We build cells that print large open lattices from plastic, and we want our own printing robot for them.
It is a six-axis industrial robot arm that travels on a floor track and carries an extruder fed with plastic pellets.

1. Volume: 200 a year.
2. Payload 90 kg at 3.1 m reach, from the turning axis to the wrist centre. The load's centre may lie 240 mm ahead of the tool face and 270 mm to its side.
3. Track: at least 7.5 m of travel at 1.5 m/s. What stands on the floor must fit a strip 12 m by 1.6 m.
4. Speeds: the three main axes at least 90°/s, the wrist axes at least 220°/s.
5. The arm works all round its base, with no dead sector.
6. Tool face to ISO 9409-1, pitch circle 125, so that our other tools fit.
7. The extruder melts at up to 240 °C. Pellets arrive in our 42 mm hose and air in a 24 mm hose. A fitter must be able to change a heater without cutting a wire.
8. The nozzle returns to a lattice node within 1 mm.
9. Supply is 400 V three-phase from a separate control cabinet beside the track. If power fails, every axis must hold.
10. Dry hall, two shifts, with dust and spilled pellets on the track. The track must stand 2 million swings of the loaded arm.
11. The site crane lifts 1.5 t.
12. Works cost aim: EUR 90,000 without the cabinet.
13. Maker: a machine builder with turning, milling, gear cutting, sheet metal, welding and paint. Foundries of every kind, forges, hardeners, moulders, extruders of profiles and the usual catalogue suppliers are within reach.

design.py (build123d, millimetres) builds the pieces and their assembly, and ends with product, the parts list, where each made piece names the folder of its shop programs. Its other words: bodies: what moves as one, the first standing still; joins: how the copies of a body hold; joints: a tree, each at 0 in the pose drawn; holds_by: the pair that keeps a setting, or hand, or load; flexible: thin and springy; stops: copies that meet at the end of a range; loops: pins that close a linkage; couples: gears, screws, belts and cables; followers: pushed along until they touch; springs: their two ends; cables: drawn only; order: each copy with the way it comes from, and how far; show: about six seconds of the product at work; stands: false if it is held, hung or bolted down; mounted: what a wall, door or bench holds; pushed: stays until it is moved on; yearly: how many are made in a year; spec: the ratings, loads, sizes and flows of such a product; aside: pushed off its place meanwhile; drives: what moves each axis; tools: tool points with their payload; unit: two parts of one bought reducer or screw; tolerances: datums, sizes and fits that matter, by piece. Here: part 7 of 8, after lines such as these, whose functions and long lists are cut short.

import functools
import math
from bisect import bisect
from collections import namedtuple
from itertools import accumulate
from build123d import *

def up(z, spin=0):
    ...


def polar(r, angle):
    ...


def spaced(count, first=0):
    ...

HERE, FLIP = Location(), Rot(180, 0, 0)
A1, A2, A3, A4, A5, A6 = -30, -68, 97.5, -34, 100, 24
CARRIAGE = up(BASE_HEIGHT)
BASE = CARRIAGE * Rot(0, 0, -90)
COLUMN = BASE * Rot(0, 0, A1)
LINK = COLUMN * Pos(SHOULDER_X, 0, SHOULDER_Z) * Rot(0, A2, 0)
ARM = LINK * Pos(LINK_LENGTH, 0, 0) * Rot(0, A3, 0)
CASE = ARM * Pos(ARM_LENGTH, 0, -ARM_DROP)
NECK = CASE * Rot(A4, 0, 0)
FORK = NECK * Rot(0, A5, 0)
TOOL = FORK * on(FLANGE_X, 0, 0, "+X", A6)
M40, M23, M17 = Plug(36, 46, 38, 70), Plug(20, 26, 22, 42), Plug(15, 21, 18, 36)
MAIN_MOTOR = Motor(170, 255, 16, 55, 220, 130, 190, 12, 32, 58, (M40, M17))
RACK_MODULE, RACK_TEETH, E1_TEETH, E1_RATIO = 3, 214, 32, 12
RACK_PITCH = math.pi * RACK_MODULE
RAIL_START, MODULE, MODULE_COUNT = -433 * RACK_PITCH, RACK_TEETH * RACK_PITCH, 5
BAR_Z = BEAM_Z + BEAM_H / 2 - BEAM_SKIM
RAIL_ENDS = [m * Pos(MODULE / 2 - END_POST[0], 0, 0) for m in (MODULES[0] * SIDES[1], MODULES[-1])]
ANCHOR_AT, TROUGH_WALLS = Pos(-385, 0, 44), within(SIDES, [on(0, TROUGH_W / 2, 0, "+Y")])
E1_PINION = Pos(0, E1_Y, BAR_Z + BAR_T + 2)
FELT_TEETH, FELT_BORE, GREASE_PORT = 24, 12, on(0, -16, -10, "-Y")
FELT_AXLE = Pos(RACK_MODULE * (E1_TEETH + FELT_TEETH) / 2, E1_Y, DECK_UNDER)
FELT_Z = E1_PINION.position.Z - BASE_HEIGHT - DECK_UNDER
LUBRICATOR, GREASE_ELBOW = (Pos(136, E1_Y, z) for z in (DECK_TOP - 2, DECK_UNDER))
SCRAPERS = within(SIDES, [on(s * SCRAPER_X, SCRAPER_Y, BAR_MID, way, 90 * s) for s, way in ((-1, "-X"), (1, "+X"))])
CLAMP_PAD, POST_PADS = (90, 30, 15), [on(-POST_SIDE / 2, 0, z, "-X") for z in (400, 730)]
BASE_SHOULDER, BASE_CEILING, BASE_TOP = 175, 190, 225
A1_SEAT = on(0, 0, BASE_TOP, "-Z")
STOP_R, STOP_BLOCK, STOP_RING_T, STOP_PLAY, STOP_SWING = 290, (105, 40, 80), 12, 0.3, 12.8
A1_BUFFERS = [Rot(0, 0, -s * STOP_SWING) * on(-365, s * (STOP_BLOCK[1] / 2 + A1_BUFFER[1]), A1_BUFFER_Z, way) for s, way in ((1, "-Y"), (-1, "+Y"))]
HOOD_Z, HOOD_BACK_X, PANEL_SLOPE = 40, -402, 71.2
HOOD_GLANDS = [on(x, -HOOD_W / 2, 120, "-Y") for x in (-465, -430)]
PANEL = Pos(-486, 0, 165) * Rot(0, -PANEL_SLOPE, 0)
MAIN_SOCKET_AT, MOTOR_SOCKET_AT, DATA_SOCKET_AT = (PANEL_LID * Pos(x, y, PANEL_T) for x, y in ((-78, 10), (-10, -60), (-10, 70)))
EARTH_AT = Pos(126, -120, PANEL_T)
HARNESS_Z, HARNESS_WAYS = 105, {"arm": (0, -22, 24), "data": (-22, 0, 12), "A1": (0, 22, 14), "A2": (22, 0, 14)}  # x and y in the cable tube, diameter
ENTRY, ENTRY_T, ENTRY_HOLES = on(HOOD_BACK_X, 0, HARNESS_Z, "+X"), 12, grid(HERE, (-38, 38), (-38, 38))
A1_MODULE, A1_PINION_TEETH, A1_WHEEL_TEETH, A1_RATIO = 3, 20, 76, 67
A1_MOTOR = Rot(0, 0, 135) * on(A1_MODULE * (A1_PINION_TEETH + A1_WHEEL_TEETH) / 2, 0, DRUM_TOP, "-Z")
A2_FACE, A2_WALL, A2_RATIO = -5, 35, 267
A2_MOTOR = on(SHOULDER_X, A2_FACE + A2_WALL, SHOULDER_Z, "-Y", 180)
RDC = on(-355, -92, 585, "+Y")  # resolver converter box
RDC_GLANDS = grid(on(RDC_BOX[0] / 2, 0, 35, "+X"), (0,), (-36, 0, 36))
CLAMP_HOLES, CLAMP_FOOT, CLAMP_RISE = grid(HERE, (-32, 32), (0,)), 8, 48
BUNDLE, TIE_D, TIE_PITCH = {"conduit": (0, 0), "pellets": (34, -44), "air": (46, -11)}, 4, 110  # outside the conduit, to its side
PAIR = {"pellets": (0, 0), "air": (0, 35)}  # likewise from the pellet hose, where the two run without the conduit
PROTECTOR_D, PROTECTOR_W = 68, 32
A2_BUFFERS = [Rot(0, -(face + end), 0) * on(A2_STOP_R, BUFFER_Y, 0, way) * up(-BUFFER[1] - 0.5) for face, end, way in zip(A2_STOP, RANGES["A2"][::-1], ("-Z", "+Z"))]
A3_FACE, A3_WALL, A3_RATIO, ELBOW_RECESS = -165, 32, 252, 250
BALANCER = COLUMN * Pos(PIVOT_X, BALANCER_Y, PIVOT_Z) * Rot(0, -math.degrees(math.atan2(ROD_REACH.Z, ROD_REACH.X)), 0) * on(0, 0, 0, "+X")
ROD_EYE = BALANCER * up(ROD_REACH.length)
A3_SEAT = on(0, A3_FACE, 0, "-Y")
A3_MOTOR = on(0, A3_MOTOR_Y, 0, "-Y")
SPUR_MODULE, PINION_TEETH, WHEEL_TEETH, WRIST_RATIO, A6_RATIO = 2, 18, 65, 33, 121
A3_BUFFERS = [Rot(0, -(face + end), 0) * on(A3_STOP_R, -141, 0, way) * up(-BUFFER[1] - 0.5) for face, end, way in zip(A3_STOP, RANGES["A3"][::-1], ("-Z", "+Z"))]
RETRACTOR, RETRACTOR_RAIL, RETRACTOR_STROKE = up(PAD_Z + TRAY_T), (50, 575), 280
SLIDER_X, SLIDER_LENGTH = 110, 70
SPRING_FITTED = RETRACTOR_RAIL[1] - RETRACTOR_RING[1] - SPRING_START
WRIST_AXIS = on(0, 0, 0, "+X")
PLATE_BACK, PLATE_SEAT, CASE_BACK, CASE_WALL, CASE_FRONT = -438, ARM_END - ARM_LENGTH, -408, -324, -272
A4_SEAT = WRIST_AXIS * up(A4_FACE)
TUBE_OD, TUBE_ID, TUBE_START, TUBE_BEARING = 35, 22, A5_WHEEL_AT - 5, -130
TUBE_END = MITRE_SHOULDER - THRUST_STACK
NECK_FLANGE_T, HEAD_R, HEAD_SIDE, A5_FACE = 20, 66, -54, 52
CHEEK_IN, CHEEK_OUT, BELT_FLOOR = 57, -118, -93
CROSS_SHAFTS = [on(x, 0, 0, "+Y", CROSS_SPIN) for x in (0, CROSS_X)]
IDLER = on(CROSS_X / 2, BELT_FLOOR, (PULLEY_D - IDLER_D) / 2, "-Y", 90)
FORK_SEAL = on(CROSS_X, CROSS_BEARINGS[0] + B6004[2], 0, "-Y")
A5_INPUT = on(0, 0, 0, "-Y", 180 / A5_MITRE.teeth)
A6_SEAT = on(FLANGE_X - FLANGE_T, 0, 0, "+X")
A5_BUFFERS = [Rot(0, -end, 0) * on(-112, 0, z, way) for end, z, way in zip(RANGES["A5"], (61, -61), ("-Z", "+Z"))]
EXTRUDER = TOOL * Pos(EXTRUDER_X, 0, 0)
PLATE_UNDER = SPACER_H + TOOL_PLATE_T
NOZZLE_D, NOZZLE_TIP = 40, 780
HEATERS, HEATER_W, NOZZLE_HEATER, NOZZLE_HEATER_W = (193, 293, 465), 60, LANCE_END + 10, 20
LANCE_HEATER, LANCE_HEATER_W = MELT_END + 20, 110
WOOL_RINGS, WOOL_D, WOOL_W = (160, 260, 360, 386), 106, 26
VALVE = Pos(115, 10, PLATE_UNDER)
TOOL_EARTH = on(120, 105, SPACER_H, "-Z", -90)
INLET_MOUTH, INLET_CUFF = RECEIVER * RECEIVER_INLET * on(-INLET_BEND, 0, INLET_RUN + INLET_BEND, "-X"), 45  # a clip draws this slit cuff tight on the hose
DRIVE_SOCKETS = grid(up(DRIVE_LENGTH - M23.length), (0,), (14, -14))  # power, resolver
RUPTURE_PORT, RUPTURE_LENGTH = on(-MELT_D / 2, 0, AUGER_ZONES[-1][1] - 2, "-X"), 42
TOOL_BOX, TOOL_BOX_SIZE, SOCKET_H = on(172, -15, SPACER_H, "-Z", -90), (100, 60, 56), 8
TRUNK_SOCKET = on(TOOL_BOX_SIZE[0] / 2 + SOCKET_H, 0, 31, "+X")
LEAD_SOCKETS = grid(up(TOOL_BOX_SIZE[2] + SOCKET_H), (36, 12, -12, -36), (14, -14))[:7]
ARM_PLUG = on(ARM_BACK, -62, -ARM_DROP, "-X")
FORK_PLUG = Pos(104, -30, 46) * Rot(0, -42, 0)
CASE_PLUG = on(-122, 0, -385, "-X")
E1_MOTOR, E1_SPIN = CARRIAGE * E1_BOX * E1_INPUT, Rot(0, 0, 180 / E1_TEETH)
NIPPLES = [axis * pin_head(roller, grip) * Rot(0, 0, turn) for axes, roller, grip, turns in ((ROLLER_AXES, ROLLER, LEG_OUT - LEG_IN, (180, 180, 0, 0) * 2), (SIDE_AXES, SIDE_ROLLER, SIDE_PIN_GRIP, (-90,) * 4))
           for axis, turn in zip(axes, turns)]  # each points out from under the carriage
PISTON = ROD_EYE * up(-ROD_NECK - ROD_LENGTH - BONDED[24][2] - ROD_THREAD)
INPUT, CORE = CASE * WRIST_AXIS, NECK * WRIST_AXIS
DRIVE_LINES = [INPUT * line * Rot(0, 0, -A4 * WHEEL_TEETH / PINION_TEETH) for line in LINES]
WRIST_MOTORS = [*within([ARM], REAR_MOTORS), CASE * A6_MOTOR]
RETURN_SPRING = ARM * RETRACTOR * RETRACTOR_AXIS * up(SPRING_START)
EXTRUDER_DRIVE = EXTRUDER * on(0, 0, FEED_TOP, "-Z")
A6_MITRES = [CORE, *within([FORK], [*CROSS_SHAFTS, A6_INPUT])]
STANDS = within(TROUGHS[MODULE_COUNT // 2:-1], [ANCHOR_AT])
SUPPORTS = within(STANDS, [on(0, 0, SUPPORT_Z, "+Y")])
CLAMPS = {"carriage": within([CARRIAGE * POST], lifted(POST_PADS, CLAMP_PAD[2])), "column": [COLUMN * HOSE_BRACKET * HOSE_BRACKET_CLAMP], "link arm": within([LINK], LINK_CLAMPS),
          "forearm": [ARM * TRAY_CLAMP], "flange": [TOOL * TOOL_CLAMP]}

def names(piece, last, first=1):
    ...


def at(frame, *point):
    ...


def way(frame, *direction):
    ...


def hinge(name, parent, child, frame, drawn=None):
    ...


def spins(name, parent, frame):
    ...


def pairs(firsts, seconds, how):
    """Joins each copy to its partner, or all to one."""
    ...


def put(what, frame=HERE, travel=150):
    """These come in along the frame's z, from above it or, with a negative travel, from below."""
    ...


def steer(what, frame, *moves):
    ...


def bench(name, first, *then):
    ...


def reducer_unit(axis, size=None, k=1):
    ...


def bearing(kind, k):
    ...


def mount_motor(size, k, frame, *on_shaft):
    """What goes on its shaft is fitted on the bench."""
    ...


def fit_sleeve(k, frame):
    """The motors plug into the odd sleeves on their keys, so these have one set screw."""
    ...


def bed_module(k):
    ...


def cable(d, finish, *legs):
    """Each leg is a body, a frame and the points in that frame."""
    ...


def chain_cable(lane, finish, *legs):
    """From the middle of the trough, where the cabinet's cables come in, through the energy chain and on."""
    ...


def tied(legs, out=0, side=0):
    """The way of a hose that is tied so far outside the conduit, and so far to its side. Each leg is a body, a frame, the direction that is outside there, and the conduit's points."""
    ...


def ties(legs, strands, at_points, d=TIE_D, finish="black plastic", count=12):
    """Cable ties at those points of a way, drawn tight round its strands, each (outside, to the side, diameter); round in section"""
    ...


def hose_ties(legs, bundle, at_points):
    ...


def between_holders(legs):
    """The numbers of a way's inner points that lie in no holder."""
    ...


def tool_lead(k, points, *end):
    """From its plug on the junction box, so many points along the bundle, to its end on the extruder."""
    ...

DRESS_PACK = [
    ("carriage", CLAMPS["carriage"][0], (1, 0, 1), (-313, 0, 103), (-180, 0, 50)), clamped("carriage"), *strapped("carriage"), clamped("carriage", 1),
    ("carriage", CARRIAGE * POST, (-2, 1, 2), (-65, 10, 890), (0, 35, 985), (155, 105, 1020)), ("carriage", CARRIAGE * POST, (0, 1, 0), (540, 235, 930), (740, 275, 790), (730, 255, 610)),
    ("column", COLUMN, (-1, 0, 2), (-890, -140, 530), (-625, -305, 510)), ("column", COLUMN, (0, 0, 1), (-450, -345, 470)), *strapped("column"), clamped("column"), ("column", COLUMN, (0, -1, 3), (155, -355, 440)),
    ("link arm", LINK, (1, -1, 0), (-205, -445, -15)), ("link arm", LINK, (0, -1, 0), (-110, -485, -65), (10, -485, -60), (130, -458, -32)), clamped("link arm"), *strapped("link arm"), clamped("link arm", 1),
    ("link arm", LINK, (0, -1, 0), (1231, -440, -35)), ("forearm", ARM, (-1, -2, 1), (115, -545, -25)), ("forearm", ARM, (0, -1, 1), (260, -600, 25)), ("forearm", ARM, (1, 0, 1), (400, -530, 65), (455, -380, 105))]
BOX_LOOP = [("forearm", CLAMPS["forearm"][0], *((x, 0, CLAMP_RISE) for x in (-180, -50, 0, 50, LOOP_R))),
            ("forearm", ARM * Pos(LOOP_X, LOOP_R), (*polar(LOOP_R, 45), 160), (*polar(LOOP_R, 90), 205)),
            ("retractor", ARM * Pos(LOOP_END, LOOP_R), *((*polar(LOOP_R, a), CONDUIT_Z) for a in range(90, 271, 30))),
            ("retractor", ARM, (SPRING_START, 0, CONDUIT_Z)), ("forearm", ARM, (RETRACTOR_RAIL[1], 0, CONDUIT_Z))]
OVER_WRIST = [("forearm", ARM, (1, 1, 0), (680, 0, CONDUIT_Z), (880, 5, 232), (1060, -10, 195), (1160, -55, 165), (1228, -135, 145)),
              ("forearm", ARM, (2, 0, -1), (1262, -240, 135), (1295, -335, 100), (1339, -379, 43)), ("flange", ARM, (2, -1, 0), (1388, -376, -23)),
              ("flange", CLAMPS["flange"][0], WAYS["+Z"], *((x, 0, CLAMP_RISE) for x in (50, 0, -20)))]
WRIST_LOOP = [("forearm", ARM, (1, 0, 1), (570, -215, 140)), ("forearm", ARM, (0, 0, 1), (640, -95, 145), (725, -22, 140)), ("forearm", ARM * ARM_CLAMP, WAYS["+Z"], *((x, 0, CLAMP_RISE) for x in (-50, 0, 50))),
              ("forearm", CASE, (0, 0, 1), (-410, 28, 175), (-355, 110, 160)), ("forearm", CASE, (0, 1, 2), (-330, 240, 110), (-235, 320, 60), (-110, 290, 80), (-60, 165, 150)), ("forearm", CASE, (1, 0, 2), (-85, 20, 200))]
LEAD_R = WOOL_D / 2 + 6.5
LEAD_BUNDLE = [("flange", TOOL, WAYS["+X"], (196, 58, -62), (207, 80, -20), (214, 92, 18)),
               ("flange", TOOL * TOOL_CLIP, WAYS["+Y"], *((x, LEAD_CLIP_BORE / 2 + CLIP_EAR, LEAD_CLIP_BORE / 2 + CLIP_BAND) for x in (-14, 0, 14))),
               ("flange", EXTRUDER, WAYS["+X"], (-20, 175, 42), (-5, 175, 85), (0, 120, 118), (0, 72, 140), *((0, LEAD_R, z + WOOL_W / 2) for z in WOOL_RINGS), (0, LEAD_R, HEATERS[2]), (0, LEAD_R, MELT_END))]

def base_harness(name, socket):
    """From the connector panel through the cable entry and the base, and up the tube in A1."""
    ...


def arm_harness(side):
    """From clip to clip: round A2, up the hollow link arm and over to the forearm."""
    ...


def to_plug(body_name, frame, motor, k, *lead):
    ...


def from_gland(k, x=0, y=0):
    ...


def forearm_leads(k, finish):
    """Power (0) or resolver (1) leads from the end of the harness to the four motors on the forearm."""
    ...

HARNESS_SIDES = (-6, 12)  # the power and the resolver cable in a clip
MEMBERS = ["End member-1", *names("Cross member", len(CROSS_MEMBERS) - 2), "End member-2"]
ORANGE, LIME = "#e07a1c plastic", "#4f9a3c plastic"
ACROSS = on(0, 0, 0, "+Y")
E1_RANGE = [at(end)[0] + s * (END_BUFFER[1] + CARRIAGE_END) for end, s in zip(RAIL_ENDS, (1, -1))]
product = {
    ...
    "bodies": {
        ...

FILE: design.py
        "carriage": ["Carriage-1", *names("Track roller", 8), *names("Roller pin", 8), *names("Roller keeper", 4), *names("Roller screw", 8), *names("Side roller", 4),
            *names("Side pin", 4), *names("Side washer", 4), *names("Side bolt", 4), "Rail gearbox-1", *names("Gearbox screw", 4), "Tow plate-1",
            *names("Tow bolt", 4), "Tow riser-1", "Hose post-1", *names("Clamp pad", 2), "Post cap-1", "Base-1", *names("Base washer", 8), *names("Base bolt", 8),
            "Base pin-1", "Base diamond pin-1", "Cable tube-1", "Tube foot seal-1", "A1 carrier seal-1", *names("A1 buffer", 2), "Connector hood-1", "Connector panel-1",
            *names("Hood screw", 4), "Main motor socket-1", "Motor socket-1", "Data socket-1", *names("Socket screw", 12), "Earth lug-1", "Earth screw-1",
            "A1 reducer carrier-1", *names("A1 reducer disc", 2), *names("A1 reducer crank", 3), *names("A1 carrier screw", 18), "Main motor-1", "Main stator-1",
            "Main brake-1", "Main resolver-1", *names("Long motor screw", 4), "Main motor plug-1", "Resolver plug-1", *names("Hose clamp", 2), *names("Clamp screw", 4),
            "Oil plug-1", "Hood back-1", "Hood floor-1", "Cable entry-1", *names("Entry screw", 4), *names("Cable gland", 5, 4), "Energy chain-1", "Chain shelf-1",
            *names("Chain screw", 4), "Gauge cartridge-7", "Felt axle-1", "Lubricator-1", "Grease elbow-1", *names("Grease nipple", 12), *names("Wiper", 4), *names("Scraper", 4),
            *names("Scraper screw", 8), "Panel frame-1", "Panel gasket-1", *names("Panel screw", 12), *names("Blanking screw", 2)],
        "retractor": ["Retractor slider-1"],
        "felt wheel": ["Felt wheel-1"],
        "E1 rotor": ["Rail gearbox input-1", "Main rotor-1", "Draw bolt seal-1", "Draw bolt-1"],
        "E1 pinion": ["Rail gearbox output-1", "Rack pinion-1", "Pinion cap-1", "Pinion bolt-1"],
        "trailing stop": ["Trailing ring-1", "Trailing stop-1"],
        "wrist fork": [*names("Small buffer", 2), "Wrist case seal-2", "Shaft seal-4", "A5 reducer case-1", "A5 reducer cap-1", "Idler eccentric-1",
            *names("Idler bearing", 2), "Idler pulley-1", "Idler bolt-1", "Belt-1", *names("Bearing outer", 6, 3), *names("Fork circlip", 2), "Wrist fork-1", "Round cover-1",
            *names("Round cover screw", 12), "Oval gasket-1", "Oval cover-1", *names("Oval cover screw", 8), "A6 reducer case-1", "A6 case seal-1",
            *names("A6 case screw", 12), *names("Oil plug", 5, 4), *names("Taper plug", 9, 5), *names("Gauge cartridge", 6, 5), "Gauge bridge-1", *names("Bridge screw", 2)],
        "flange": ["Earth lug-2", "A6 reducer carrier-1", *names("A6 reducer disc", 2), *names("A6 reducer crank", 3), "Tool flange-1", "A6 carrier seal-1",
            "Flange cap-1", *names("Flange screw", 12), "Flange pin-1", "Tool spacer-1", "Tool plate-1", *names("Tool screw", 6), "Feed block-1", "Feed pipe-1",
            "Pellet receiver-1", "Melt barrel-1", "Barrel flange-1", *names("Barrel screw", 4), "Nozzle lance-1", "Nozzle-1", "Extruder drive-1",
            *names("Drive screw", 4), *names("Band heater", 3), "Nozzle heater-1", "Tool earth screw-1", *names("Foil jacket", 2), *names("Wool ring", 4),
            "Air valve-1", *names("Valve screw", 2), "Hose clamp-7", *names("Clamp screw", 12, 11), "Lance heater-1", "Receiver filter-1", "Rupture plug-1", "Inlet clip-1",
            "Tool junction box-1", *names("Junction box screw", 2), "Trunk plug-1", *names("Lead plug", 7), "Motor plug-4", "Resolver plug-8", "Lead clip-2", "Clip screw-6"],
        "column": [*names("Lock nut", 2), "A1 reducer case-1", "Column-1", *names("A1 case screw", 13), "Stop nose-1", *names("Nose screw", 7), "Tube seal-1",
            "A1 case seal-1", "A2 carrier seal-1", *names("Main motor seal", 2), "Main motor-2", "Main motor-3", "Main stator-2", "Main stator-3", "Main brake-2",
            "Main brake-3", "Main resolver-2", "Main resolver-3", *names("Main motor screw", 8), *names("Main motor plug", 3, 2),
            *names("Resolver plug", 3, 2), "Converter box-1", *names("Box screw seal", 2), *names("Box screw", 2), *names("Standoff", 4), "Converter board-1",
            *names("Board screw", 4), "Lid gasket-1", "Converter lid-1", *names("Lid screw", 4), *names("Cable gland", 3), "Hose bracket-1",
            *names("Bracket screw", 2), "A2 reducer carrier-1", *names("A2 reducer disc", 2), *names("A2 reducer crank", 3), *names("A2 carrier screw", 18),
            "Pivot pin-1", "Pivot cap-1", *names("Pivot screw", 2), "Hose clamp-3", *names("Clamp bolt", 2), "Harness clip-1", "Clip screw-1", "Oil plug-2",
            "Taper plug-1", "Gauge ear-1", *names("Gauge cartridge", 2)],
        "A1 input": ["A1 centre gear-1"],
        "A1 rotor": ["A1 pinion-1", "Main rotor-2"],
        "forearm": ["Main motor-4", "Main stator-4", "Main brake-4", "Main resolver-4", "Wrist motor-1", "Wrist motor-2", "Wrist motor-3", "Wrist stator-1",
            "Wrist stator-2", "Wrist stator-3", "Wrist brake-1", "Wrist brake-2", "Wrist brake-3", "Wrist resolver-1", "Wrist resolver-2", "Wrist resolver-3",
            *names("Long motor screw", 8, 5), *names("Wrist motor screw", 12), "Main motor plug-4", *names("Motor plug", 3), *names("Resolver plug", 7, 4),
            *names("Axis buffer", 4, 3), "A3 reducer case-1", "Forearm-1", *names("A3 case screw", 16), "A3 seal-1", "A3 case seal-1", "Grommet-1", "Hose tray-1",
            *names("Tray screw", 4), "Hose cover-1", "Front hose cover-1", *names("Clinch nut", 9), *names("Cover screw", 8), "Motor plate-1", "Wrist case-1", "Plate seal-1",
            "Plate pin-1", "Plate diamond pin-1", "Wrist motor seal-1", "Wrist case seal-1", *names("Plate screw", 4), *names("Shaft seal", 2), "A4 reducer case-1",
            *names("A4 case screw", 4), *names("Wrist screw", 8), *names("Bearing outer", 2), *names("Small bearing outer", 2), *names("Wave spring", 2),
            "Hose clamp-6", *names("Clamp screw", 10, 9), "Harness clip-4", "Lead clip-1", *names("Clip screw", 5, 4), "Oil plug-3", "Taper plug-4", "Notch pin-2",
            *names("Clamp bolt", 4, 3), *names("Lock nut", 4, 3), "Retractor-1", "Return spring-1", *names("Retractor screw", 2), "Twin clamp-1"],
        "A2 rotor": ["Main rotor-3", "A2 input gear-1", "Draw bolt seal-2", "Draw bolt-2"],
        "A3 rotor": ["Main rotor-4", "A3 input gear-1", "Draw bolt seal-3", "Draw bolt-3"],
        "A4 rotor": ["Wrist rotor-1", "Connecting shaft-1", *names("Shaft end", 2), *names("Coupling sleeve", 2), *names("Set screw", 3), "A4 pinion-1",
            *names("Shaft key", 3), "Bearing inner-1", "Small bearing inner-1"],
        "A5 rotor": ["Wrist rotor-2", "Connecting shaft-2", *names("Shaft end", 4, 3), *names("Coupling sleeve", 4, 3), *names("Set screw", 6, 4), "A5 pinion-1",
            *names("Shaft key", 6, 4), "Bearing inner-2", "Small bearing inner-2"],
        "A6 rotor": ["Wrist rotor-3", "Coupling sleeve-5", "Set screw-7", "A6 shaft-1", "A6 mitre-1", "Shaft key-7", *names("Thrust bearing", 2), *names("Thrust washer", 4),
            "Mitre key-1", "Mitre shim-1", "Mitre screw-1"],
        "link arm": ["A2 reducer case-1", "A2 reducer cap-1", "A2 case seal-1", "Link arm-1", *names("A2 case screw", 24), "Rod pin-1", "Rod keeper-1",
            *names("Keeper screw", 4), *names("Axis buffer", 2), "A3 reducer carrier-1", *names("A3 reducer disc", 2), *names("A3 reducer crank", 3),
            "A3 carrier seal-1", *names("A3 carrier screw", 21), *names("Hose clamp", 5, 4), *names("Clamp screw", 8, 5), *names("Harness clip", 3, 2),
            *names("Clip screw", 3, 2), *names("Taper plug", 3, 2), "Gauge cartridge-3"],
        "cylinder": ["Cylinder eye-1", "Eye bush-1", "Cylinder barrel-1", "Cylinder head-1", "Barrel seal-1", "Rod seal-1", "Rod wiper-1", "Guide bush-1", *names("Flask elbow", 2),
            *names("Flask seal", 2), "Gauge seal-1", *names("Accumulator", 2), "Pressure gauge-1", "Bellows-1", "Bellows clip-1", "Fill coupling-1", "Oil plug-6"],
        "piston rod": ["Piston rod-1", "Piston bore seal-1", "Piston-1", "Piston seal-1", "Rod eye-1"],
        "wrist neck": [*names("Wrist carrier seal", 2), "Shaft seal-3", "Wrist reducer carrier-1", "Wrist reducer carrier-2", *names("Wrist reducer disc", 2),
            *names("Wrist reducer disc", 4, 3), *names("Wrist reducer crank", 3), *names("Wrist reducer crank", 6, 4), "Neck circlip-1", "Tube bearing outer-1",
            "Wrist neck-1", *names("Neck screw", 12), *names("Head screw", 9), "Gauge cartridge-4", "Taper plug-10"],
        "A4 input": ["A4 input sleeve-1", "A4 wheel-1", "Sleeve bearing-1"],
        "A5 input": ["A5 input shaft-1", "A5 mitre-1", "Mitre shim-2", "Shaft key-10"],
        "A5 tube": ["A5 wheel-1", "A5 tube-1", "Tube mitre-1", *names("Tube circlip", 5), "Tube shim-1", *names("Tube key", 2), "Tube bearing inner-1", "Needle bearing-1"],
        "first cross shaft": ["A6 mitre-2", "Cross shaft-1", "Belt pulley-1", "Belt flange-1", "Shaft circlip-1", "Shaft key-8", "Mitre key-2", "Small shim-1", "Mitre screw-2", *names("Bearing inner", 4, 3)],
        "second cross shaft": ["A6 mitre-3", "Cross shaft-2", "Belt pulley-2", "Belt flange-2", "Shaft circlip-2", "Shaft key-9", "Mitre key-3", "Small shim-2", "Mitre screw-3", *names("Bearing inner", 6, 5)],
        "A6 input": ["A6 mitre-4", "A6 input shaft-1", "Mitre key-4", "Small shim-3", "Mitre screw-4"],
        "auger": ["Extruder drive output-1", "Auger-1"],
    },

    # The ranges are the bare arm's; buffers stand just beyond those of A1, A2, A3 and A5. The cell's software keeps the link arm
    # off the hose post (A1 below -110), the extruder off the arm and the hoses from winding up
    "joints": [
        {"name": "E1", "type": "slide", "on": "rail", "moves": "carriage", "at": [0, 0, BAR_Z], "axis": [1, 0, 0], "range": E1_RANGE},
        hinge("A1", "carriage", "column", COLUMN * up(BASE_TOP), A1),
        hinge("A2", "column", "link arm", LINK * ACROSS, A2),
        hinge("A3", "link arm", "forearm", ARM * ACROSS * up(A3_FACE), A3),
        hinge("A4", "forearm", "wrist neck", CASE * A4_SEAT, A4),
        hinge("A5", "wrist neck", "wrist fork", NECK * ACROSS, A5),
        hinge("A6", "wrist fork", "flange", TOOL, A6),
        spins("auger", "flange", EXTRUDER),
        spins("E1 pinion", "carriage", E1_PINION),
        spins("E1 rotor", "carriage", E1_MOTOR),
        spins("felt wheel", "carriage", CARRIAGE * FELT_AXLE * up(FELT_Z)),
        *[spins(f"support roller {k + 1}", "rail", place) for k, place in enumerate(SUPPORTS)],
        spins("A1 input", "column", COLUMN * A1_SEAT),
        spins("A1 rotor", "column", COLUMN * A1_MOTOR),
        spins("A2 rotor", "column", COLUMN * A2_MOTOR),
        spins("A3 rotor", "forearm", ARM * A3_MOTOR),
        spins("A4 input", "forearm", CASE * A4_SEAT),
        spins("A4 rotor", "forearm", DRIVE_LINES[0] * up(CASE_BACK)),
        spins("A5 input", "wrist neck", NECK * ACROSS * up(A5_FACE)),
        spins("A5 tube", "wrist neck", CORE * up(TUBE_BEARING)),
        spins("A5 rotor", "forearm", DRIVE_LINES[1] * up(CASE_BACK)),
        spins("A6 input", "wrist fork", FORK * A6_SEAT),
        spins("second cross shaft", "wrist fork", FORK * CROSS_SHAFTS[1] * up(BELT_FLOOR)),
        # The first cross shaft has its bearings in the fork, the A6 rotor in its motor; both are reckoned from the neck, where they mesh
        spins("first cross shaft", "wrist neck", FORK * CROSS_SHAFTS[0] * up(BELT_FLOOR)),
        spins("A6 rotor", "wrist neck", CORE * up(TUBE_END)),
        spins("cylinder", "column", BALANCER * ACROSS),
        {"name": "piston rod", "type": "slide", "on": "cylinder", "moves": "piston rod", "at": at(PISTON), "axis": way(BALANCER)},
        {**spins("trailing stop", "carriage", BASE * up(BASE_TOP + 1)), "range": [-STOP_SWING, STOP_SWING]},
        {"name": "retractor", "type": "slide", "on": "forearm", "moves": "retractor", "at": at(ARM * RETRACTOR, SLIDER_X, 0, 14), "axis": way(RETURN_SPRING), "range": [0, RETRACTOR_STROKE], "holds_by": "load"},
    ],
    "joins": [
        # MIG fillet welds
        *[join for k in range(MODULE_COUNT) for beam in names("Bed beam", 2 * k + 2, 2 * k + 1) for join in pairs([*names("Sleeper", 2 * k + 2, 2 * k + 1), *MEMBERS[3 * k:3 * k + 3]], beam, "weld")],
        *pairs(names("Foot collar", 20), names("Bed beam", 10), "weld"),
        ["Trailing stop-1", "Trailing ring-1", "weld"],
        *pairs(["Tow plate-1", "Chain shelf-1"], "Tow riser-1", "weld"),
        *pairs(["Chain shelf-1", *names("Clamp pad", 2)], "Hose post-1", "weld"),
        *pairs(["Panel frame-1", "Hood back-1", "Hood floor-1"], "Connector hood-1", "weld"),
        *pairs(["Panel frame-1", "Hood back-1"], "Hood floor-1", "weld"),
        *pairs(names("Post gusset", 4), names("End post", 2), "weld"),
        ["Cylinder eye-1", "Cylinder barrel-1", "weld"],
        *pairs(names("Flask elbow", 2), "Cylinder head-1", "weld"),
        # TIG welds
        ["Barrel flange-1", "Melt barrel-1", "weld"],
        ["Feed pipe-1", "Feed block-1", "weld"],
        # Epoxy
        *pairs(names("Shaft end", 4), names("Connecting shaft", 2), "glue"),
        # The plugs are pushed in and locked by their coupling nuts
        *pairs([*names("Main motor plug", 4), *names("Motor plug", 3)], [*names("Main motor", 4), *names("Wrist motor", 3)], "press"),
        *pairs(names("Resolver plug", 7), [*names("Main motor", 4), *names("Wrist motor", 3)], "press"),
        *pairs(["Motor plug-4", "Resolver plug-8"], "Extruder drive-1", "press"),
        *pairs(["Trunk plug-1", *names("Lead plug", 7)], "Tool junction box-1", "press"),
        # Pins, bushes, seals, caps and bearings; the small bearings' outer rings slide against their wave springs
        ["Post cap-1", "Hose post-1", "press"],
        *pairs(names("Bar pin", 12), [*names("Guide bar", 8), *names("End bar", 4)], "press"),
        ["Rack pin-1", "Rack-3", "press"],
        *pairs(names("Notch pin", 2), ["Guide bar-3", "Wrist case-1"], "press"),
        ["Cable tube-1", "Base-1", "press"],
        *pairs(["Base pin-1", "Base diamond pin-1"], "Carriage-1", "press"),
        *pairs(["Tube seal-1", "Pivot pin-1"], "Column-1", "press"),
        ["Eye bush-1", "Cylinder eye-1", "press"],
        *pairs(["Guide bush-1", "Rod wiper-1"], "Cylinder head-1", "press"),
        *pairs(["A3 seal-1", "Grommet-1"], "Forearm-1", "press"),
        *pairs(names("Clinch nut", 9), "Hose tray-1", "press"),
        *pairs([*names("Shaft seal", 2), *names("Bearing outer", 2), "Plate pin-1", "Plate diamond pin-1"], "Motor plate-1", "press"),
        *pairs([*names("Bearing outer", 6, 3), "Shaft seal-4"], "Wrist fork-1", "press"),
        *pairs(names("Idler bearing", 2), "Idler eccentric-1", "press"),
        *pairs(names("Idler bearing", 2), "Idler pulley-1", "press"),
        *pairs(["Flange pin-1", "Flange cap-1"], "Tool flange-1", "press"),
        *pairs(["Bearing inner-1", "Small bearing inner-1", "Bearing inner-2", "Small bearing inner-2"], ["A4 pinion-1", "A5 pinion-1"], "press"),
        *pairs(names("Bearing inner", 6, 3), names("Cross shaft", 2), "press"),
        *pairs(["Tube bearing outer-1", "Shaft seal-3"], "Wrist neck-1", "press"),
        *pairs(["Tube bearing inner-1", "Needle bearing-1"], "A5 tube-1", "press"),
        # Gears are keyed, warmed to 150 C and slid on to their shoulders; the A6 mitres are drawn on cold by their screws
        ["Rack pinion-1", "Rail gearbox output-1", "press"],
        ["A1 pinion-1", "Main rotor-2", "press"],
        ["A4 wheel-1", "A4 input sleeve-1", "press"],
        *pairs(["A5 wheel-1", "Tube mitre-1"], "A5 tube-1", "press"),
        *pairs(names("Belt pulley", 2), names("Cross shaft", 2), "press"),
        ["A5 mitre-1", "A5 input shaft-1", "press"],
        *pairs(names("A6 mitre", 4), ["A6 shaft-1", *names("Cross shaft", 2), "A6 input shaft-1"], "press"),
        # Each with its own clip or strap
        ["Bellows-1", "Cylinder head-1", "clamp"],
        ["Bellows clip-1", "Bellows-1", "clamp"],
        ["Pellet receiver-1", "Feed pipe-1", "clamp"],
        ["Inlet clip-1", "Pellet receiver-1", "clamp"],
        *pairs(names("Band heater", 3), "Melt barrel-1", "clamp"),
        ["Nozzle heater-1", "Nozzle-1", "clamp"],
        ["Lance heater-1", "Nozzle lance-1", "clamp"],
        # The collars are pushed on and hold by their own spring
        *pairs(names("Wool ring", 4), "Melt barrel-1", "press"),
        # The auger's square slides into the drive, whose clamping hub holds it
        ["Auger-1", "Extruder drive output-1", "press"],
    ],
    "loops": [{"between": ["piston rod", "link arm"], "at": at(ROD_EYE), "axis": way(LINK * ACROSS)}],
    "couples": [
        # The pinion runs on all five racks in turn
        {"follows": "E1 pinion", "drive": "E1", "ratio": 360 / (E1_TEETH * RACK_PITCH), "between": ["Rack pinion-1", "Rack-3"]},
        {"follows": "E1 rotor", "drive": "E1 pinion", "ratio": E1_RATIO, "between": ["Rail gearbox input-1", "Rail gearbox output-1"], "unit": True},
        {"follows": "felt wheel", "drive": "E1 pinion", "ratio": -E1_TEETH / FELT_TEETH, "between": ["Felt wheel-1", "Rack pinion-1"]},
        {"follows": "A1 input", "drive": "A1", "ratio": A1_RATIO, "between": ["A1 centre gear-1", "A1 reducer carrier-1"], "unit": True},
        {"follows": "A1 rotor", "drive": "A1 input", "ratio": -A1_WHEEL_TEETH / A1_PINION_TEETH, "between": ["A1 pinion-1", "A1 centre gear-1"]},
        {"follows": "A2 rotor", "drive": "A2", "ratio": A2_RATIO, "between": ["A2 input gear-1", "A2 reducer cap-1"], "unit": True},
        {"follows": "A3 rotor", "drive": "A3", "ratio": A3_RATIO, "between": ["A3 input gear-1", "A3 reducer carrier-1"], "unit": True},
        {"follows": "A4 input", "drive": "A4", "ratio": -WRIST_RATIO, "between": ["A4 input sleeve-1", "Wrist reducer carrier-1"], "unit": True},
        {"follows": "A4 rotor", "drive": "A4 input", "ratio": -WHEEL_TEETH / PINION_TEETH, "between": ["A4 pinion-1", "A4 wheel-1"]},
        {"follows": "A5 input", "drive": "A5", "ratio": WRIST_RATIO + 1, "between": ["A5 input shaft-1", "A5 reducer cap-1"], "unit": True},
        {"follows": "A5 tube", "drive": "A5 input", "ratio": 1, "between": ["Tube mitre-1", "A5 mitre-1"]},
        # This motor also turns with A4, by the same ratio
        {"follows": "A5 rotor", "drive": "A5 tube", "ratio": -WHEEL_TEETH / PINION_TEETH, "between": ["A5 pinion-1", "A5 wheel-1"]},
        {"follows": "A6 input", "drive": "A6", "ratio": A6_RATIO, "between": ["A6 input shaft-1", "A6 reducer carrier-1"], "unit": True},
        {"follows": "second cross shaft", "drive": "A6 input", "ratio": 1, "between": ["A6 mitre-3", "A6 mitre-4"]},
        # The belt rides on the fork, so this shaft also turns one to one with A5
        {"follows": "first cross shaft", "drive": "second cross shaft", "between": names("Belt pulley", 2), "belt": "Belt-1"},
        {"follows": "A6 rotor", "drive": "first cross shaft", "ratio": -1, "between": ["A6 mitre-1", "A6 mitre-2"]},
    ],
    "followers": [
        {"joint": "trailing stop", "between": ["Trailing stop-1", "Stop nose-1"], "pushed": True},
    ],
    "stops": [{"joint": "E1", "at": end, "between": ["Carriage-1", f"End buffer-{k + 1}"]} for k, end in enumerate(E1_RANGE)]
             + [{"joint": "retractor", "at": end, "between": ["Retractor slider-1", "Retractor-1"]} for end in (0, RETRACTOR_STROKE)],
    "springs": [{"copy": "Return spring-1", "from": ["retractor", at(RETURN_SPRING)], "to": ["forearm", at(RETURN_SPRING, 0, 0, SPRING_FITTED)]}],
    "drives": [
        {"joint": "E1", "by": ["Main stator-1", "Main rotor-1"], "rated": 4800, "peak": 9500, "speed": 1890, "brake": True},
        {"joint": "A1", "by": ["Main stator-2", "Main rotor-2"], "rated": 4800, "peak": 11000, "speed": 105, "brake": True},
        # Of the 8,500 N m that weight and payload ask at full reach the counterbalance takes 6,100 (175 bar upright, 225 at full stroke); 4,000 at most are left in any pose
        {"joint": "A2", "by": ["Main stator-3", "Main rotor-3"], "rated": 5100, "peak": 13000, "speed": 101, "brake": True},
        {"joint": "A3", "by": ["Main stator-4", "Main rotor-4"], "rated": 3700, "peak": 9000, "speed": 107, "brake": True},
        {"joint": "A4", "by": ["Wrist stator-1", "Wrist rotor-1"], "rated": 750, "peak": 1700, "speed": 292, "brake": True},
        # The drives of A5 and A6 pass through the axes before them, and the controller adds those turns; the A6 motor turns with A5 as well as A4
        {"joint": "A5", "by": ["Wrist stator-2", "Wrist rotor-2"], "rated": 750, "peak": 1700, "speed": 258, "brake": True, "with": "A4"},
        {"joint": "A6", "by": ["Wrist stator-3", "Wrist rotor-3"], "rated": 410, "peak": 1000, "speed": 284, "brake": True, "with": "A4"},
        {"joint": "auger", "by": ["Extruder drive-1", "Extruder drive output-1"], "rated": 45, "peak": 90, "speed": 900},
    ],
    "tools": [{"on": "Tool flange-1", "at": at(TOOL, 270, 0, 240), "payload_kg": 90}],
    # Supply, all from the cabinet, which holds the fuses, the amplifiers and the two-channel circuit of stop buttons and fence gate that cuts them and drops the brakes:
    #   400 V three-phase from the amplifiers, orange cables: E1, A1, A2, A3 at 17 A (46 A for a second, 2.5 mm2) through the 70 A Main motor socket and M40 plugs;
    #     A4, A5, A6 at 8 A (18 A peak, 1.5 mm2) through the 40 A Motor socket and 30 A M23 plugs; extruder at 2 A.
    #   24 V 7 A from the brake outputs, through the Motor socket: a pair in each orange motor cable.
    #   24 V 0.5 A and the data line: Data socket to the converter board. The board reads the seven resolvers and motor temperatures over the green cables and M17 plugs.
    #   230 V 7.1 A behind a 10 A fuse and a 30 mA trip for the five band heaters, their thermocouples, 24 V 0.2 A for the air valve and the rupture plug's break wire, which stops auger and heaters:
    #     one trunk cable in the black conduit, its M40 plug, the tool's junction box and an M17 plug for each. The extruder's two servo leads run beside it to their own plugs.
    #   16 mm2 earth: to the lug on the connector panel. Each motor cable has an earth core; a 2.5 mm2 core in the conduit goes to the lug on the tool plate.
    "cables": [
        # From the cabinet to the base
        chain_cable("main motors", "black plastic", ("carriage", BASE * PANEL * MAIN_SOCKET_AT, (-10, -260, 70), (0, -90, 105), (0, -10, 70), (0, 0, 14))),
        chain_cable("wrist motors", "black plastic", ("carriage", BASE * PANEL * MOTOR_SOCKET_AT, (-15, -220, 105), (0, -80, 115), (0, -8, 70), (0, 0, 14))),
        chain_cable("data", LIME, ("carriage", BASE * PANEL * DATA_SOCKET_AT, (10, -360, 60), (45, -130, 90), (10, -10, 75), (0, 0, 14))),
        chain_cable("earth", "#b8c030 plastic", ("carriage", BASE * PANEL * EARTH_AT, (-40, -210, 50), (0, -70, 20), (0, -9, 4))),
        # Dress pack: conduit, pellet hose, air line
        chain_cable("conduit", "black plastic", *tied(DRESS_PACK), *BOX_LOOP, *tied(OVER_WRIST)),
        chain_cable("pellets", "#7d838c plastic", *tied(DRESS_PACK, *BUNDLE["pellets"]), *tied(WRIST_LOOP), tied(OVER_WRIST, *BUNDLE["pellets"])[4], ("flange", EXTRUDER * INLET_MOUTH, (0, 0, 45), (0, 0, 25), (0, 0, 0))),
        chain_cable("air", "#a83228 rubber", *tied(DRESS_PACK, *BUNDLE["air"]), *tied(WRIST_LOOP, *PAIR["air"]), *tied(OVER_WRIST, *BUNDLE["air"])[4:8],
                    ("flange", TOOL * VALVE, (85, 290, -50), (65, 245, 15), (12, 155, 40), (0, 100, 40), (0, 76, 40), (0, 54, 40))),
        *hose_ties(DRESS_PACK, BUNDLE, between_holders(DRESS_PACK)),
        *hose_ties(WRIST_LOOP, PAIR, between_holders(WRIST_LOOP)),
        *hose_ties(OVER_WRIST, BUNDLE, [4]),
        *hose_ties(OVER_WRIST, {hose: BUNDLE[hose] for hose in ("conduit", "air")}, [7]),
        # The conduit's four protector rings travel with it, and are drawn with it
        *[cable(PROTECTOR_D, "black plastic", (name, place, (-PROTECTOR_W / 2, 0, 0), (PROTECTOR_W / 2, 0, 0))) for k, (name, place, _) in enumerate(tied(OVER_WRIST)) if k in (2, 3, 5, 6)],
        # Grease line under the deck
        cable(6, "white plastic", ("carriage", CARRIAGE * GREASE_ELBOW * GREASE_PORT, (0, 0, -8), (0, 0, 10), (-8, 0, 30), (-26, 0, 38)), ("carriage", CARRIAGE * FELT_AXLE * GREASE_PORT, (8, 0, 30), (0, 0, 10), (0, 0, -8))),
        # Harness; the cores of A3 join the arm's cable inside the connector box
        cable(10, ORANGE, base_harness("arm", MAIN_SOCKET_AT)[0], ("carriage", BASE, (HOOD_BACK_X - 20, HARNESS_WAYS["arm"][1], HARNESS_Z))),
        cable(24, "black plastic", *base_harness("arm", MOTOR_SOCKET_AT), ("column", COLUMN, (8, -36, 468)), *arm_harness(HARNESS_SIDES[0])),
        cable(12, "black plastic", from_gland(0), ("column", COLUMN, (-150, -35, 550), (-55, -16, 508), (25, -30, 500)), *arm_harness(HARNESS_SIDES[1])),
        cable(12, LIME, *base_harness("data", DATA_SOCKET_AT), ("column", COLUMN, (-35, 8, 470), (-120, -20, 520)), ("column", COLUMN * RDC * RDC_GLANDS[1], (0, 0, 45), (0, 0, 10), (0, 0, -18))),
        cable(14, ORANGE, *base_harness("A1", MAIN_SOCKET_AT), ("column", COLUMN, (15, 60, 470), (20, 190, 480), (-90, 250, 480)), to_plug("column", COLUMN * A1_MOTOR, MAIN_MOTOR, 0)),
        cable(14, ORANGE, *base_harness("A2", MAIN_SOCKET_AT), ("column", COLUMN, (25, 50, 490), (30, 90, 600), (130, 95, 680)), to_plug("column", COLUMN * A2_MOTOR, MAIN_MOTOR, 0, (40, 0, 83))),
        cable(6, LIME, from_gland(2, 3), ("column", COLUMN, (-230, 40, 540), (-250, 150, 510)), to_plug("column", COLUMN * A1_MOTOR, MAIN_MOTOR, 1)),
        cable(6, LIME, from_gland(2, -3), ("column", COLUMN, (-130, -30, 640), (0, 55, 690), (130, 95, 700)), to_plug("column", COLUMN * A2_MOTOR, MAIN_MOTOR, 1, (40, 0, 83))),
        *[cable(d, finish, ("carriage", BASE * PANEL * socket, (0, -20, -14), (0, -55, -45)), ("carriage", BASE * HOOD_GLANDS[k], (0, 0, -40), (0, 0, 0), (0, 0, 25), (0, 0, 50)),
                ("carriage", CARRIAGE, (-300, 480 - 15 * k, 60), (-250, 485 - 15 * k, -30), (-130, 470 - 15 * k, -80 + 30 * k), (-110, 330, -100 + 30 * k), (-120, 50, -100 + 30 * k)),
                to_plug("carriage", E1_MOTOR, MAIN_MOTOR, k, (6, 0, 160))) for k, (d, finish, socket) in enumerate(((13, ORANGE, MAIN_SOCKET_AT), (6, LIME, DATA_SOCKET_AT)))],
        # In the converter box: the data lead, then the resolver leads of E1 and A1 to A6
        *[cable(3, LIME, ("column", COLUMN * RDC * RDC_GLANDS[gland], (0, 0, -18)), ("column", COLUMN * RDC, ((x + 66) / 2, (y + RDC_GLANDS[gland].position.Y) / 2, 44), (x, y, 40), (x, y, 31)))
          for gland, x, y in [(1, 66, 26), *((gland, 17 * (k - 3), -35) for k, gland in enumerate((1, 2, 2, 0, 0, 0, 0)))]],
        *forearm_leads(0, ORANGE),
        *forearm_leads(1, LIME),
        # Extruder: servo leads, trunk cable, leads of heaters and rupture plug with their straps, earth, valve lead, air tube to the nozzle
        *[cable(d, finish, ("flange", CLAMPS["flange"][0], (-20, y / 2, CLAMP_RISE + 12), (-50, y / 2 + 4, CLAMP_RISE + 24), (-62 + y / 2, 22 + y / 2, CLAMP_RISE + 65)),
                ("flange", EXTRUDER, (-35 + y / 2, 170, -110 + y / 2), (60, 225 - y, -190), (65, 205 - y, -380 + y), (15, 70, -480 + 1.2 * y), (0, y, -400)), ("flange", EXTRUDER_DRIVE * socket, (0, 0, plug.length)))
          for d, finish, y, socket, plug in zip((12, 10), (ORANGE, LIME), (-14, 14), DRIVE_SOCKETS, (M23, M17))],
        cable(16, "black plastic", ("flange", CLAMPS["flange"][0], *((x, 5, CLAMP_RISE - 12) for x in (-20, -22))), ("flange", TOOL * TOOL_BOX * TRUNK_SOCKET * up(M40.length), (0, 0, 2), (0, 0, 0))),
        tool_lead(0, 11, (0, 54, HEATERS[0] + 15), (0, 40, HEATERS[0] + 30)),
        tool_lead(1, 12, (0, 54, HEATERS[1] + 15), (0, 40, HEATERS[1] + 30)),
        tool_lead(2, 15, (0, 45, HEATERS[2] + 25), (0, 25, HEATERS[2] + 30)),
        tool_lead(3, 15, (-60, 40, 505), at(RUPTURE_PORT, -4, 0, RUPTURE_LENGTH + 20), at(RUPTURE_PORT, 0, 0, RUPTURE_LENGTH)),
        tool_lead(4, 16, (0, 45, LANCE_HEATER + 20), (0, 19, LANCE_HEATER + 30)),
        tool_lead(5, 16, (0, 55, NOZZLE_HEATER - 20), (0, 24, NOZZLE_HEATER + 10)),
        *ties(LEAD_BUNDLE, [(0, 0, 12.4), (0, LEAD_R, WOOL_D)], (11, 13), 2, "stainless steel"),
        cable(4, "#b8c030 plastic", ("flange", CLAMPS["flange"][0], (-20, -14, CLAMP_RISE - 4), (-32, -20, CLAMP_RISE - 8)), ("flange", TOOL * TOOL_EARTH, (28, 4, 10), (9, 0, 3))),
        cable(5, "black plastic", ("flange", TOOL * TOOL_BOX * LEAD_SOCKETS[6] * up(M17.length), (0, 0, 0), (-3, 0, 12), (-22, 0, 22), (-42, 0, 5)), ("flange", TOOL, (150, -100, PLATE_UNDER)), ("flange", TOOL * VALVE, (10, -80, 36), (0, -45, 40), (0, -28, 40))),
        cable(7, "copper", ("flange", TOOL * VALVE, (46, 0, 40), (75, -10, 45)), ("flange", EXTRUDER, (0, -60, 160), (10, -130, 330), (10, -150, 490), (20, -60, 600), (35, 30, 665), (15, 45, 730), (4, 12, NOZZLE_TIP - 4))),
    ],
    "order": [
        # Rail
        {"put": names("Floor plate", 6)},
        put(names("Foot shim", 20)),
        *[step for k in range(MODULE_COUNT) for step in bed_module(k)],
        put([*names("Jack screw", 20), *names("Foot bolt", 20)], travel=250),
        *[put(names("Guide bar", 2 * k, 2 * k - 1)) for k in range(1, MODULE_COUNT)],
        put(names("End bar", 4)),
        put([*names("Bar pin", 12), "Notch pin-1"]),
        put(names("Bar bolt", 160)),
        *[put([rack]) for rack in names("Rack", 5)],
        put(["Rack pin-1", *names("Rack bolt", 40), *names("Chain trough", 5)]),
        put(names("Trough screw", 20)),
        bench("carriage", ["Carriage-1"],
              put([*names("Track roller", 8), *names("Side roller", 4)], travel=-200),
              *[step for k, s in enumerate((1, -1)) for step in (put(names("Roller pin", 4 * k + 4, 4 * k + 1), ACROSS, -100 * s), put(names("Roller keeper", 2 * k + 2, 2 * k + 1), ACROSS, 50 * s),
                                                                 put(names("Roller screw", 4 * k + 4, 4 * k + 1), ACROSS, 60 * s))],
              put(names("Side pin", 4), travel=-150), put(names("Side washer", 4)), put([*names("Side bolt", 4), "Base pin-1", "Base diamond pin-1", "Gauge cartridge-7"]),
              *[put([f"Grease nipple-{k + 1}"], place, 12) for k, place in enumerate(NIPPLES)], put(["Felt axle-1", "Felt wheel-1"], travel=-60), put(["Grease elbow-1"], travel=-60)),
        put(["@carriage"], WRIST_AXIS, RAIL_START - 600),
        *[put(step, place, 40) for k, place in enumerate(SCRAPERS) for step in ([f"Wiper-{k + 1}"], [f"Scraper-{k + 1}"], names("Scraper screw", 2 * k + 2, 2 * k + 1))],
        *[step for k, end in enumerate(RAIL_ENDS) for step in (bench(f"end stop {k + 1}", [f"End post-{k + 1}"], put(names("Post gusset", 2 * k + 2, 2 * k + 1), end * WRIST_AXIS)), put([f"@end stop {k + 1}"], end * WRIST_AXIS),
                                                              put(names("Post bolt", 4 * k + 4, 4 * k + 1), end * WRIST_AXIS), put([f"End buffer-{k + 1}"], end * WRIST_AXIS, -60))],
        bench("rail drive", ["Rail gearbox-1", "Rail gearbox output-1"], *[put([copy], travel=-70) for copy in ("Rack pinion-1", "Pinion cap-1", "Pinion bolt-1")]),
        put(["@rail drive"], travel=300),
        put(names("Gearbox screw", 4), travel=250),
        put(["Lubricator-1"], travel=250),
        *mount_motor("Main", 1, E1_MOTOR, "Rail gearbox input-1", "Draw bolt seal-1", "Draw bolt-1"),
        bench("tow arm", ["Tow plate-1"], put(["Tow riser-1"]), put(["Chain shelf-1"]), put(["Hose post-1"]), put(names("Clamp pad", 2), POST_PADS[0], 20), put(["Post cap-1"])),
        put(["@tow arm"], ACROSS, 500),
        put(names("Tow bolt", 4), travel=150),
        steer(["Energy chain-1", *names("Chain anchor", 2)], HERE, (0, 0, 100), (0, 500, 0)),
        put(names("Chain screw", 4), travel=250),
        *[step for k in range(len(STANDS)) for step in (bench(f"chain support {k + 1}", [f"Chain stand-{k + 1}"], put([f"Support axle-{k + 1}", f"Support roller-{k + 1}"]),
                                                            *[put([f"Support screw-{2 * k + m + 1}"], wall, 20) for m, wall in enumerate(TROUGH_WALLS)]), put([f"@chain support {k + 1}"]))],
        *[put(names(piece, 2 * k + 2, 2 * k + 1), wall, travel) for piece, travel in (("Anchor screw", 20), ("Stand bolt", -30), ("Stand nut", 20)) for k, wall in enumerate(TROUGH_WALLS)],
        # A1
        bench("trailing stop", ["Trailing ring-1"], put(["Trailing stop-1"])),
        bench("cable tube", ["Cable tube-1"], put(["Tube foot seal-1"], travel=-20)),
        bench("base", ["Base-1"], *[put([f"A1 buffer-{k + 1}"], BASE * pad, 25) for k, pad in enumerate(A1_BUFFERS)], put(["@trailing stop"]),
              put(["@cable tube"]), put(["A1 carrier seal-1"], travel=260), put(["Oil plug-1"], travel=-220)),
        bench("turntable", ["Column-1"], put(["Tube seal-1", "A1 case seal-1"], travel=-100), put([*reducer_unit("A1"), "A1 centre gear-1"], travel=-100), put([*names("A1 case screw", 13), "Stop nose-1", "Gauge ear-1"], travel=-150),
              put(names("Nose screw", 7), travel=-150), put(["@base"], travel=-260), put(names("A1 carrier screw", 18), travel=-280)),
        put(["@turntable"]),
        put(names("Base washer", 8), travel=80),
        put(names("Base bolt", 8), travel=90),
        bench("connector box", ["Connector hood-1"], put(["Panel frame-1", "Hood back-1"], travel=-300), put(["Hood floor-1"], travel=-30), put(["Cable entry-1"], BASE * ENTRY), put(names("Entry screw", 4), BASE * ENTRY),
              put([*names("Cable gland", 5, 4), *names("Blanking screw", 2)], BASE * HOOD_GLANDS[0], 20), put(["Earth lug-1"], BASE * PANEL), put(["Earth screw-1"], BASE * PANEL)),
        steer(["@connector box"], BASE, (-95, 0, 0), (0, 110, 0), (-500, 0, 0)),
        put([*names("Hood screw", 4), "Gauge cartridge-1"], travel=40),
        put(["Main motor seal-1"], travel=320),
        *mount_motor("Main", 2, COLUMN * A1_MOTOR, "A1 pinion-1"),
        *[put(step, COLUMN * RDC, 70) for step in (["Converter box-1"], names("Box screw seal", 2), [*names("Box screw", 2), *names("Standoff", 4)], ["Converter board-1"], names("Board screw", 4),
                                                   ["Lid gasket-1"], ["Converter lid-1"], names("Lid screw", 4))],

        put(names("Cable gland", 3), COLUMN * RDC * RDC_GLANDS[0], 20),
        # A2
        bench("link arm", ["Link arm-1"], put(["A2 case seal-1", "A3 carrier seal-1"], LINK * ACROSS), put([*reducer_unit("A2"), "A2 reducer cap-1"], LINK * ACROSS), put(names("A2 case screw", 24), LINK * ACROSS),
              *[put([f"Axis buffer-{k + 1}"], LINK * pad, 20) for k, pad in enumerate(A2_BUFFERS)]),
        put(["A2 carrier seal-1"], LINK * ACROSS, -300),
        put(["@link arm"], LINK * ACROSS, -300),
        put(names("A2 carrier screw", 18), LINK * ACROSS, 250),
        put(["Taper plug-1"], travel=30),
        put(["Oil plug-2", "Main motor seal-2"], LINK * ACROSS, 250),
        *mount_motor("Main", 3, COLUMN * A2_MOTOR, "A2 input gear-1", "Draw bolt seal-2", "Draw bolt-2"),
        # A3
        bench("forearm", ["Forearm-1"], put(["Oil plug-3"], ARM * ARM_PLUG, 30), put(["Grommet-1"], ARM), put(["A3 seal-1", "A3 case seal-1"], ARM * A3_SEAT), put(reducer_unit("A3"), ARM * A3_SEAT, 260), put(names("A3 case screw", 16), ARM * A3_SEAT),
              *[put([f"Axis buffer-{k + 3}"], ARM * pad, 20) for k, pad in enumerate(A3_BUFFERS)]),
        put(["@forearm"], ARM * ACROSS),
        put(names("A3 carrier screw", 21), ARM * A3_SEAT, 200),
        *mount_motor("Main", 4, ARM * A3_MOTOR, "A3 input gear-1", "Draw bolt seal-3", "Draw bolt-3"),
        # Wrist, from its output gearing toward its input
        bench("A5 tube", ["A5 tube-1"], put(["Needle bearing-1"], CORE, 30), put(["Tube circlip-4"], CORE), put(bearing("Tube bearing", 1), CORE), *[put([copy], CORE) for copy in ("Tube circlip-3", "Tube circlip-5", "Tube shim-1")],
              put(["Tube key-2"], CORE * WRIST_AXIS, 20)),
        *[bench(f"cross shaft {k + 1}", [f"Cross shaft-{k + 1}"], put(bearing("Bearing", 2 * k + 3), FORK * shaft, 70), put(bearing("Bearing", 2 * k + 4), FORK * shaft, -40), put([f"Small shim-{k + 1}"], FORK * shaft, 30),
                put([f"Shaft key-{k + 8}", f"Mitre key-{k + 2}"], FORK * shaft * WRIST_AXIS, 30)) for k, shaft in enumerate(CROSS_SHAFTS)],
        bench("A5 reducer", [*reducer_unit("A5", "Wrist", 2), "A5 input shaft-1", "A5 reducer cap-1"], put(["Mitre shim-2"], NECK * A5_INPUT, 30), put(["Shaft key-10"], NECK * A5_INPUT * WRIST_AXIS, 20), put(["A5 mitre-1"], NECK * A5_INPUT, 40)),
        bench("A6 reducer", [*reducer_unit("A6"), "A6 input shaft-1"], put(["Small shim-3"], A6_MITRES[3], 30), put(["Mitre key-4"], A6_MITRES[3] * WRIST_AXIS, 20), put(["A6 mitre-4"], A6_MITRES[3], 40), put(["Mitre screw-4"], A6_MITRES[3], 30)),
        bench("idler", ["Idler eccentric-1"], put(["Idler bearing-2"], FORK * IDLER, -30), put(["Idler bearing-1"], FORK * IDLER, -30), put(["Idler pulley-1"], FORK * IDLER, -30)),
        bench("hand", ["Wrist neck-1"], put(["@A5 tube"], CORE, -250), put(["Neck circlip-1"], CORE, -260), steer(["Tube mitre-1"], NECK, (40, 0, 0), (0, 120, 0)), put(["A6 shaft-1"], CORE, -400),
              *[steer([copy], NECK, (30, 0, 0), (0, 100, 0)) for copy in ("Thrust washer-1", "Thrust bearing-1", "Thrust washer-2", "Mitre shim-1")], steer(["Mitre key-1"], NECK, (0, 0, 4), (30, 0, 0), (0, 90, 0)),
              *[steer([copy], NECK, (30, 0, 0), (0, 100, 0)) for copy in ("A6 mitre-1", "Mitre screw-1")], put(["Taper plug-10"], CORE, 30),
              put(["Shaft seal-3"], NECK * ACROSS, -100), put(["Wrist carrier seal-1"], CORE, -260), put(["Wrist carrier seal-2"], NECK * ACROSS), put(["Wrist fork-1"], FORK * WRIST_AXIS, 260),
              # All nine head screws are driven through the fork's access holes once the A5 reducer is in, with the fork swung over each; the three under its nose are listed here
              {**steer(names("Head screw", 8, 6), NECK, (0, -40, 0), (0, 0, -18), (250, 0, 0)), "aside": {"Wrist fork-1": way(FORK, 44, 0, 0)}},
              put(["Shaft seal-4"], FORK * FORK_SEAL), put(["Taper plug-5"], FORK * FORK_PLUG), put(["A6 case seal-1"], TOOL),
              *[steer([f"Small buffer-{k + 1}"], FORK * pad, (0, 0, 20), (-120, 0, 0)) for k, pad in enumerate(A5_BUFFERS)],
              # The second mitre is held in mesh through the open head while its shaft enters it
              steer(["A6 mitre-2"], NECK, (16, 0, 0), (0, 150, 0)), *[put(step, FORK * ACROSS, -120) for step in (["@cross shaft 1"], ["@cross shaft 2"], names("Fork circlip", 2))], put(["Mitre screw-2"], FORK * ACROSS),
              *[steer([copy], FORK, (0, 17, 0), (100, 0, 0)) for copy in ("A6 mitre-3", "Mitre screw-3")], put(["Taper plug-6"], FORK * ACROSS, 60),
              put(["@A5 reducer"], NECK * ACROSS), *[steer([f"Head screw-{k + 1}"], NECK, (0, -40, 0), (180, 0, 180)) for k in (0, 1, 2, 3, 4, 8)],
              put(["Wrist case seal-2"], NECK * ACROSS), put(["Round cover-1"], NECK * ACROSS), put([*names("Round cover screw", 12), "Oil plug-4", "Oil plug-5"], NECK * ACROSS),
              *[put(step, FORK * ACROSS, -120) for step in (["Taper plug-7", "Taper plug-8", "Gauge cartridge-5"], names("Belt pulley", 2), ["Belt-1"], names("Belt flange", 2), names("Shaft circlip", 2),
                                                            ["@idler"], ["Idler bolt-1"], ["Oval gasket-1"], ["Oval cover-1"], [*names("Oval cover screw", 8), "Taper plug-9"])],
              put(["@A6 reducer"], TOOL), put(names("A6 case screw", 12), TOOL)),
        # Both bearings are pressed on each pinion, and the larger into the motor plate by its outer ring; the plate then slides into the case with both pinions
        *[bench(f"{axis} pinion", [f"{axis} pinion-1"], put(bearing("Small bearing", k + 1), INPUT, 30), put(bearing("Bearing", k + 1), INPUT, -80)) for k, axis in enumerate(("A4", "A5"))],
        bench("motor plate", ["Motor plate-1"], put(["Plate seal-1", "Plate pin-1", "Plate diamond pin-1"], INPUT, 30), put(["@A4 pinion"], INPUT, 80), put(["@A5 pinion"], INPUT, 80),
              put([*names("Shaft seal", 2), "Wrist motor seal-1"], INPUT, -60)),
        bench("wrist", ["Wrist case-1"], put(["Taper plug-4"], INPUT * CASE_PLUG, 30), put(["Wrist case seal-1"], INPUT), put(names("Wave spring", 2), INPUT, -120),
              put([*reducer_unit("A4", "Wrist"), "A4 input sleeve-1"], INPUT),
              put(["Notch pin-2", *names("A4 case screw", 4), *names("Wrist screw", 8)], INPUT, 205), put(["A4 wheel-1", "Sleeve bearing-1"], INPUT, -120), put(["@hand"], INPUT, 220),
              *[steer(names("Neck screw", 4 * k + 4, 4 * k + 1), CORE, (0, 0, 42), (*polar(260, a), 0)) for k, a in enumerate(spaced(3, 45))], steer(["Gauge cartridge-4"], NECK, (40, 0, 0), (0, 100, 0)),
              put(["Tube circlip-2"], INPUT, -100), steer(["Tube key-1"], CORE, (10, 0, 0), (0, 0, -90)), put(["A5 wheel-1"], INPUT, -150), put(["Tube circlip-1"], INPUT, -100),
              *[put([copy], INPUT, -120) for copy in ("Thrust washer-4", "Thrust bearing-2", "Thrust washer-3")], steer(["Shaft key-7"], CORE, (10, 0, 0), (0, 0, -60)),
              *fit_sleeve(5, CORE), put(["@motor plate"], INPUT, -130), put(names("Plate screw", 4), INPUT, -80),
              *[step for k, line in enumerate(DRIVE_LINES) for step in (put([f"Shaft key-{3 * k + 3}"], line * WRIST_AXIS, 15), *fit_sleeve(2 * k + 2, line))],
              *mount_motor("Wrist", 3, WRIST_MOTORS[2]),
              *[step for k, line in enumerate(DRIVE_LINES) for step in (bench(f"shaft {k + 1}", [f"Connecting shaft-{k + 1}"], put([f"Shaft end-{2 * k + 1}"], line, -60), put([f"Shaft end-{2 * k + 2}"], line, 60),
                                                                             put(names("Shaft key", 3 * k + 2, 3 * k + 1), line * WRIST_AXIS, 15)),
                                                                       put([f"@shaft {k + 1}"], line, -250), *fit_sleeve(2 * k + 1, line))]),
        put(["@wrist"], INPUT, 1200),
        *mount_motor("Wrist", 1, WRIST_MOTORS[0]),
        *mount_motor("Wrist", 2, WRIST_MOTORS[1]),
        put(["A6 carrier seal-1"], TOOL),
        bench("tool flange", ["Tool flange-1"], put(["Flange pin-1", "Flange cap-1"], TOOL, 30)),
        put(["@tool flange"], TOOL),
        put(names("Flange screw", 12), TOOL),
        put(["Gauge bridge-1"], FORK * ACROSS, 60),
        put([*names("Bridge screw", 2), "Gauge cartridge-6"], FORK * ACROSS, 60),
        # Counterbalance, filled and charged once it is pinned in
        bench("piston", ["Piston rod-1"], *[put([copy], BALANCER, -50) for copy in ("Piston bore seal-1", "Piston-1", "Piston seal-1")]),
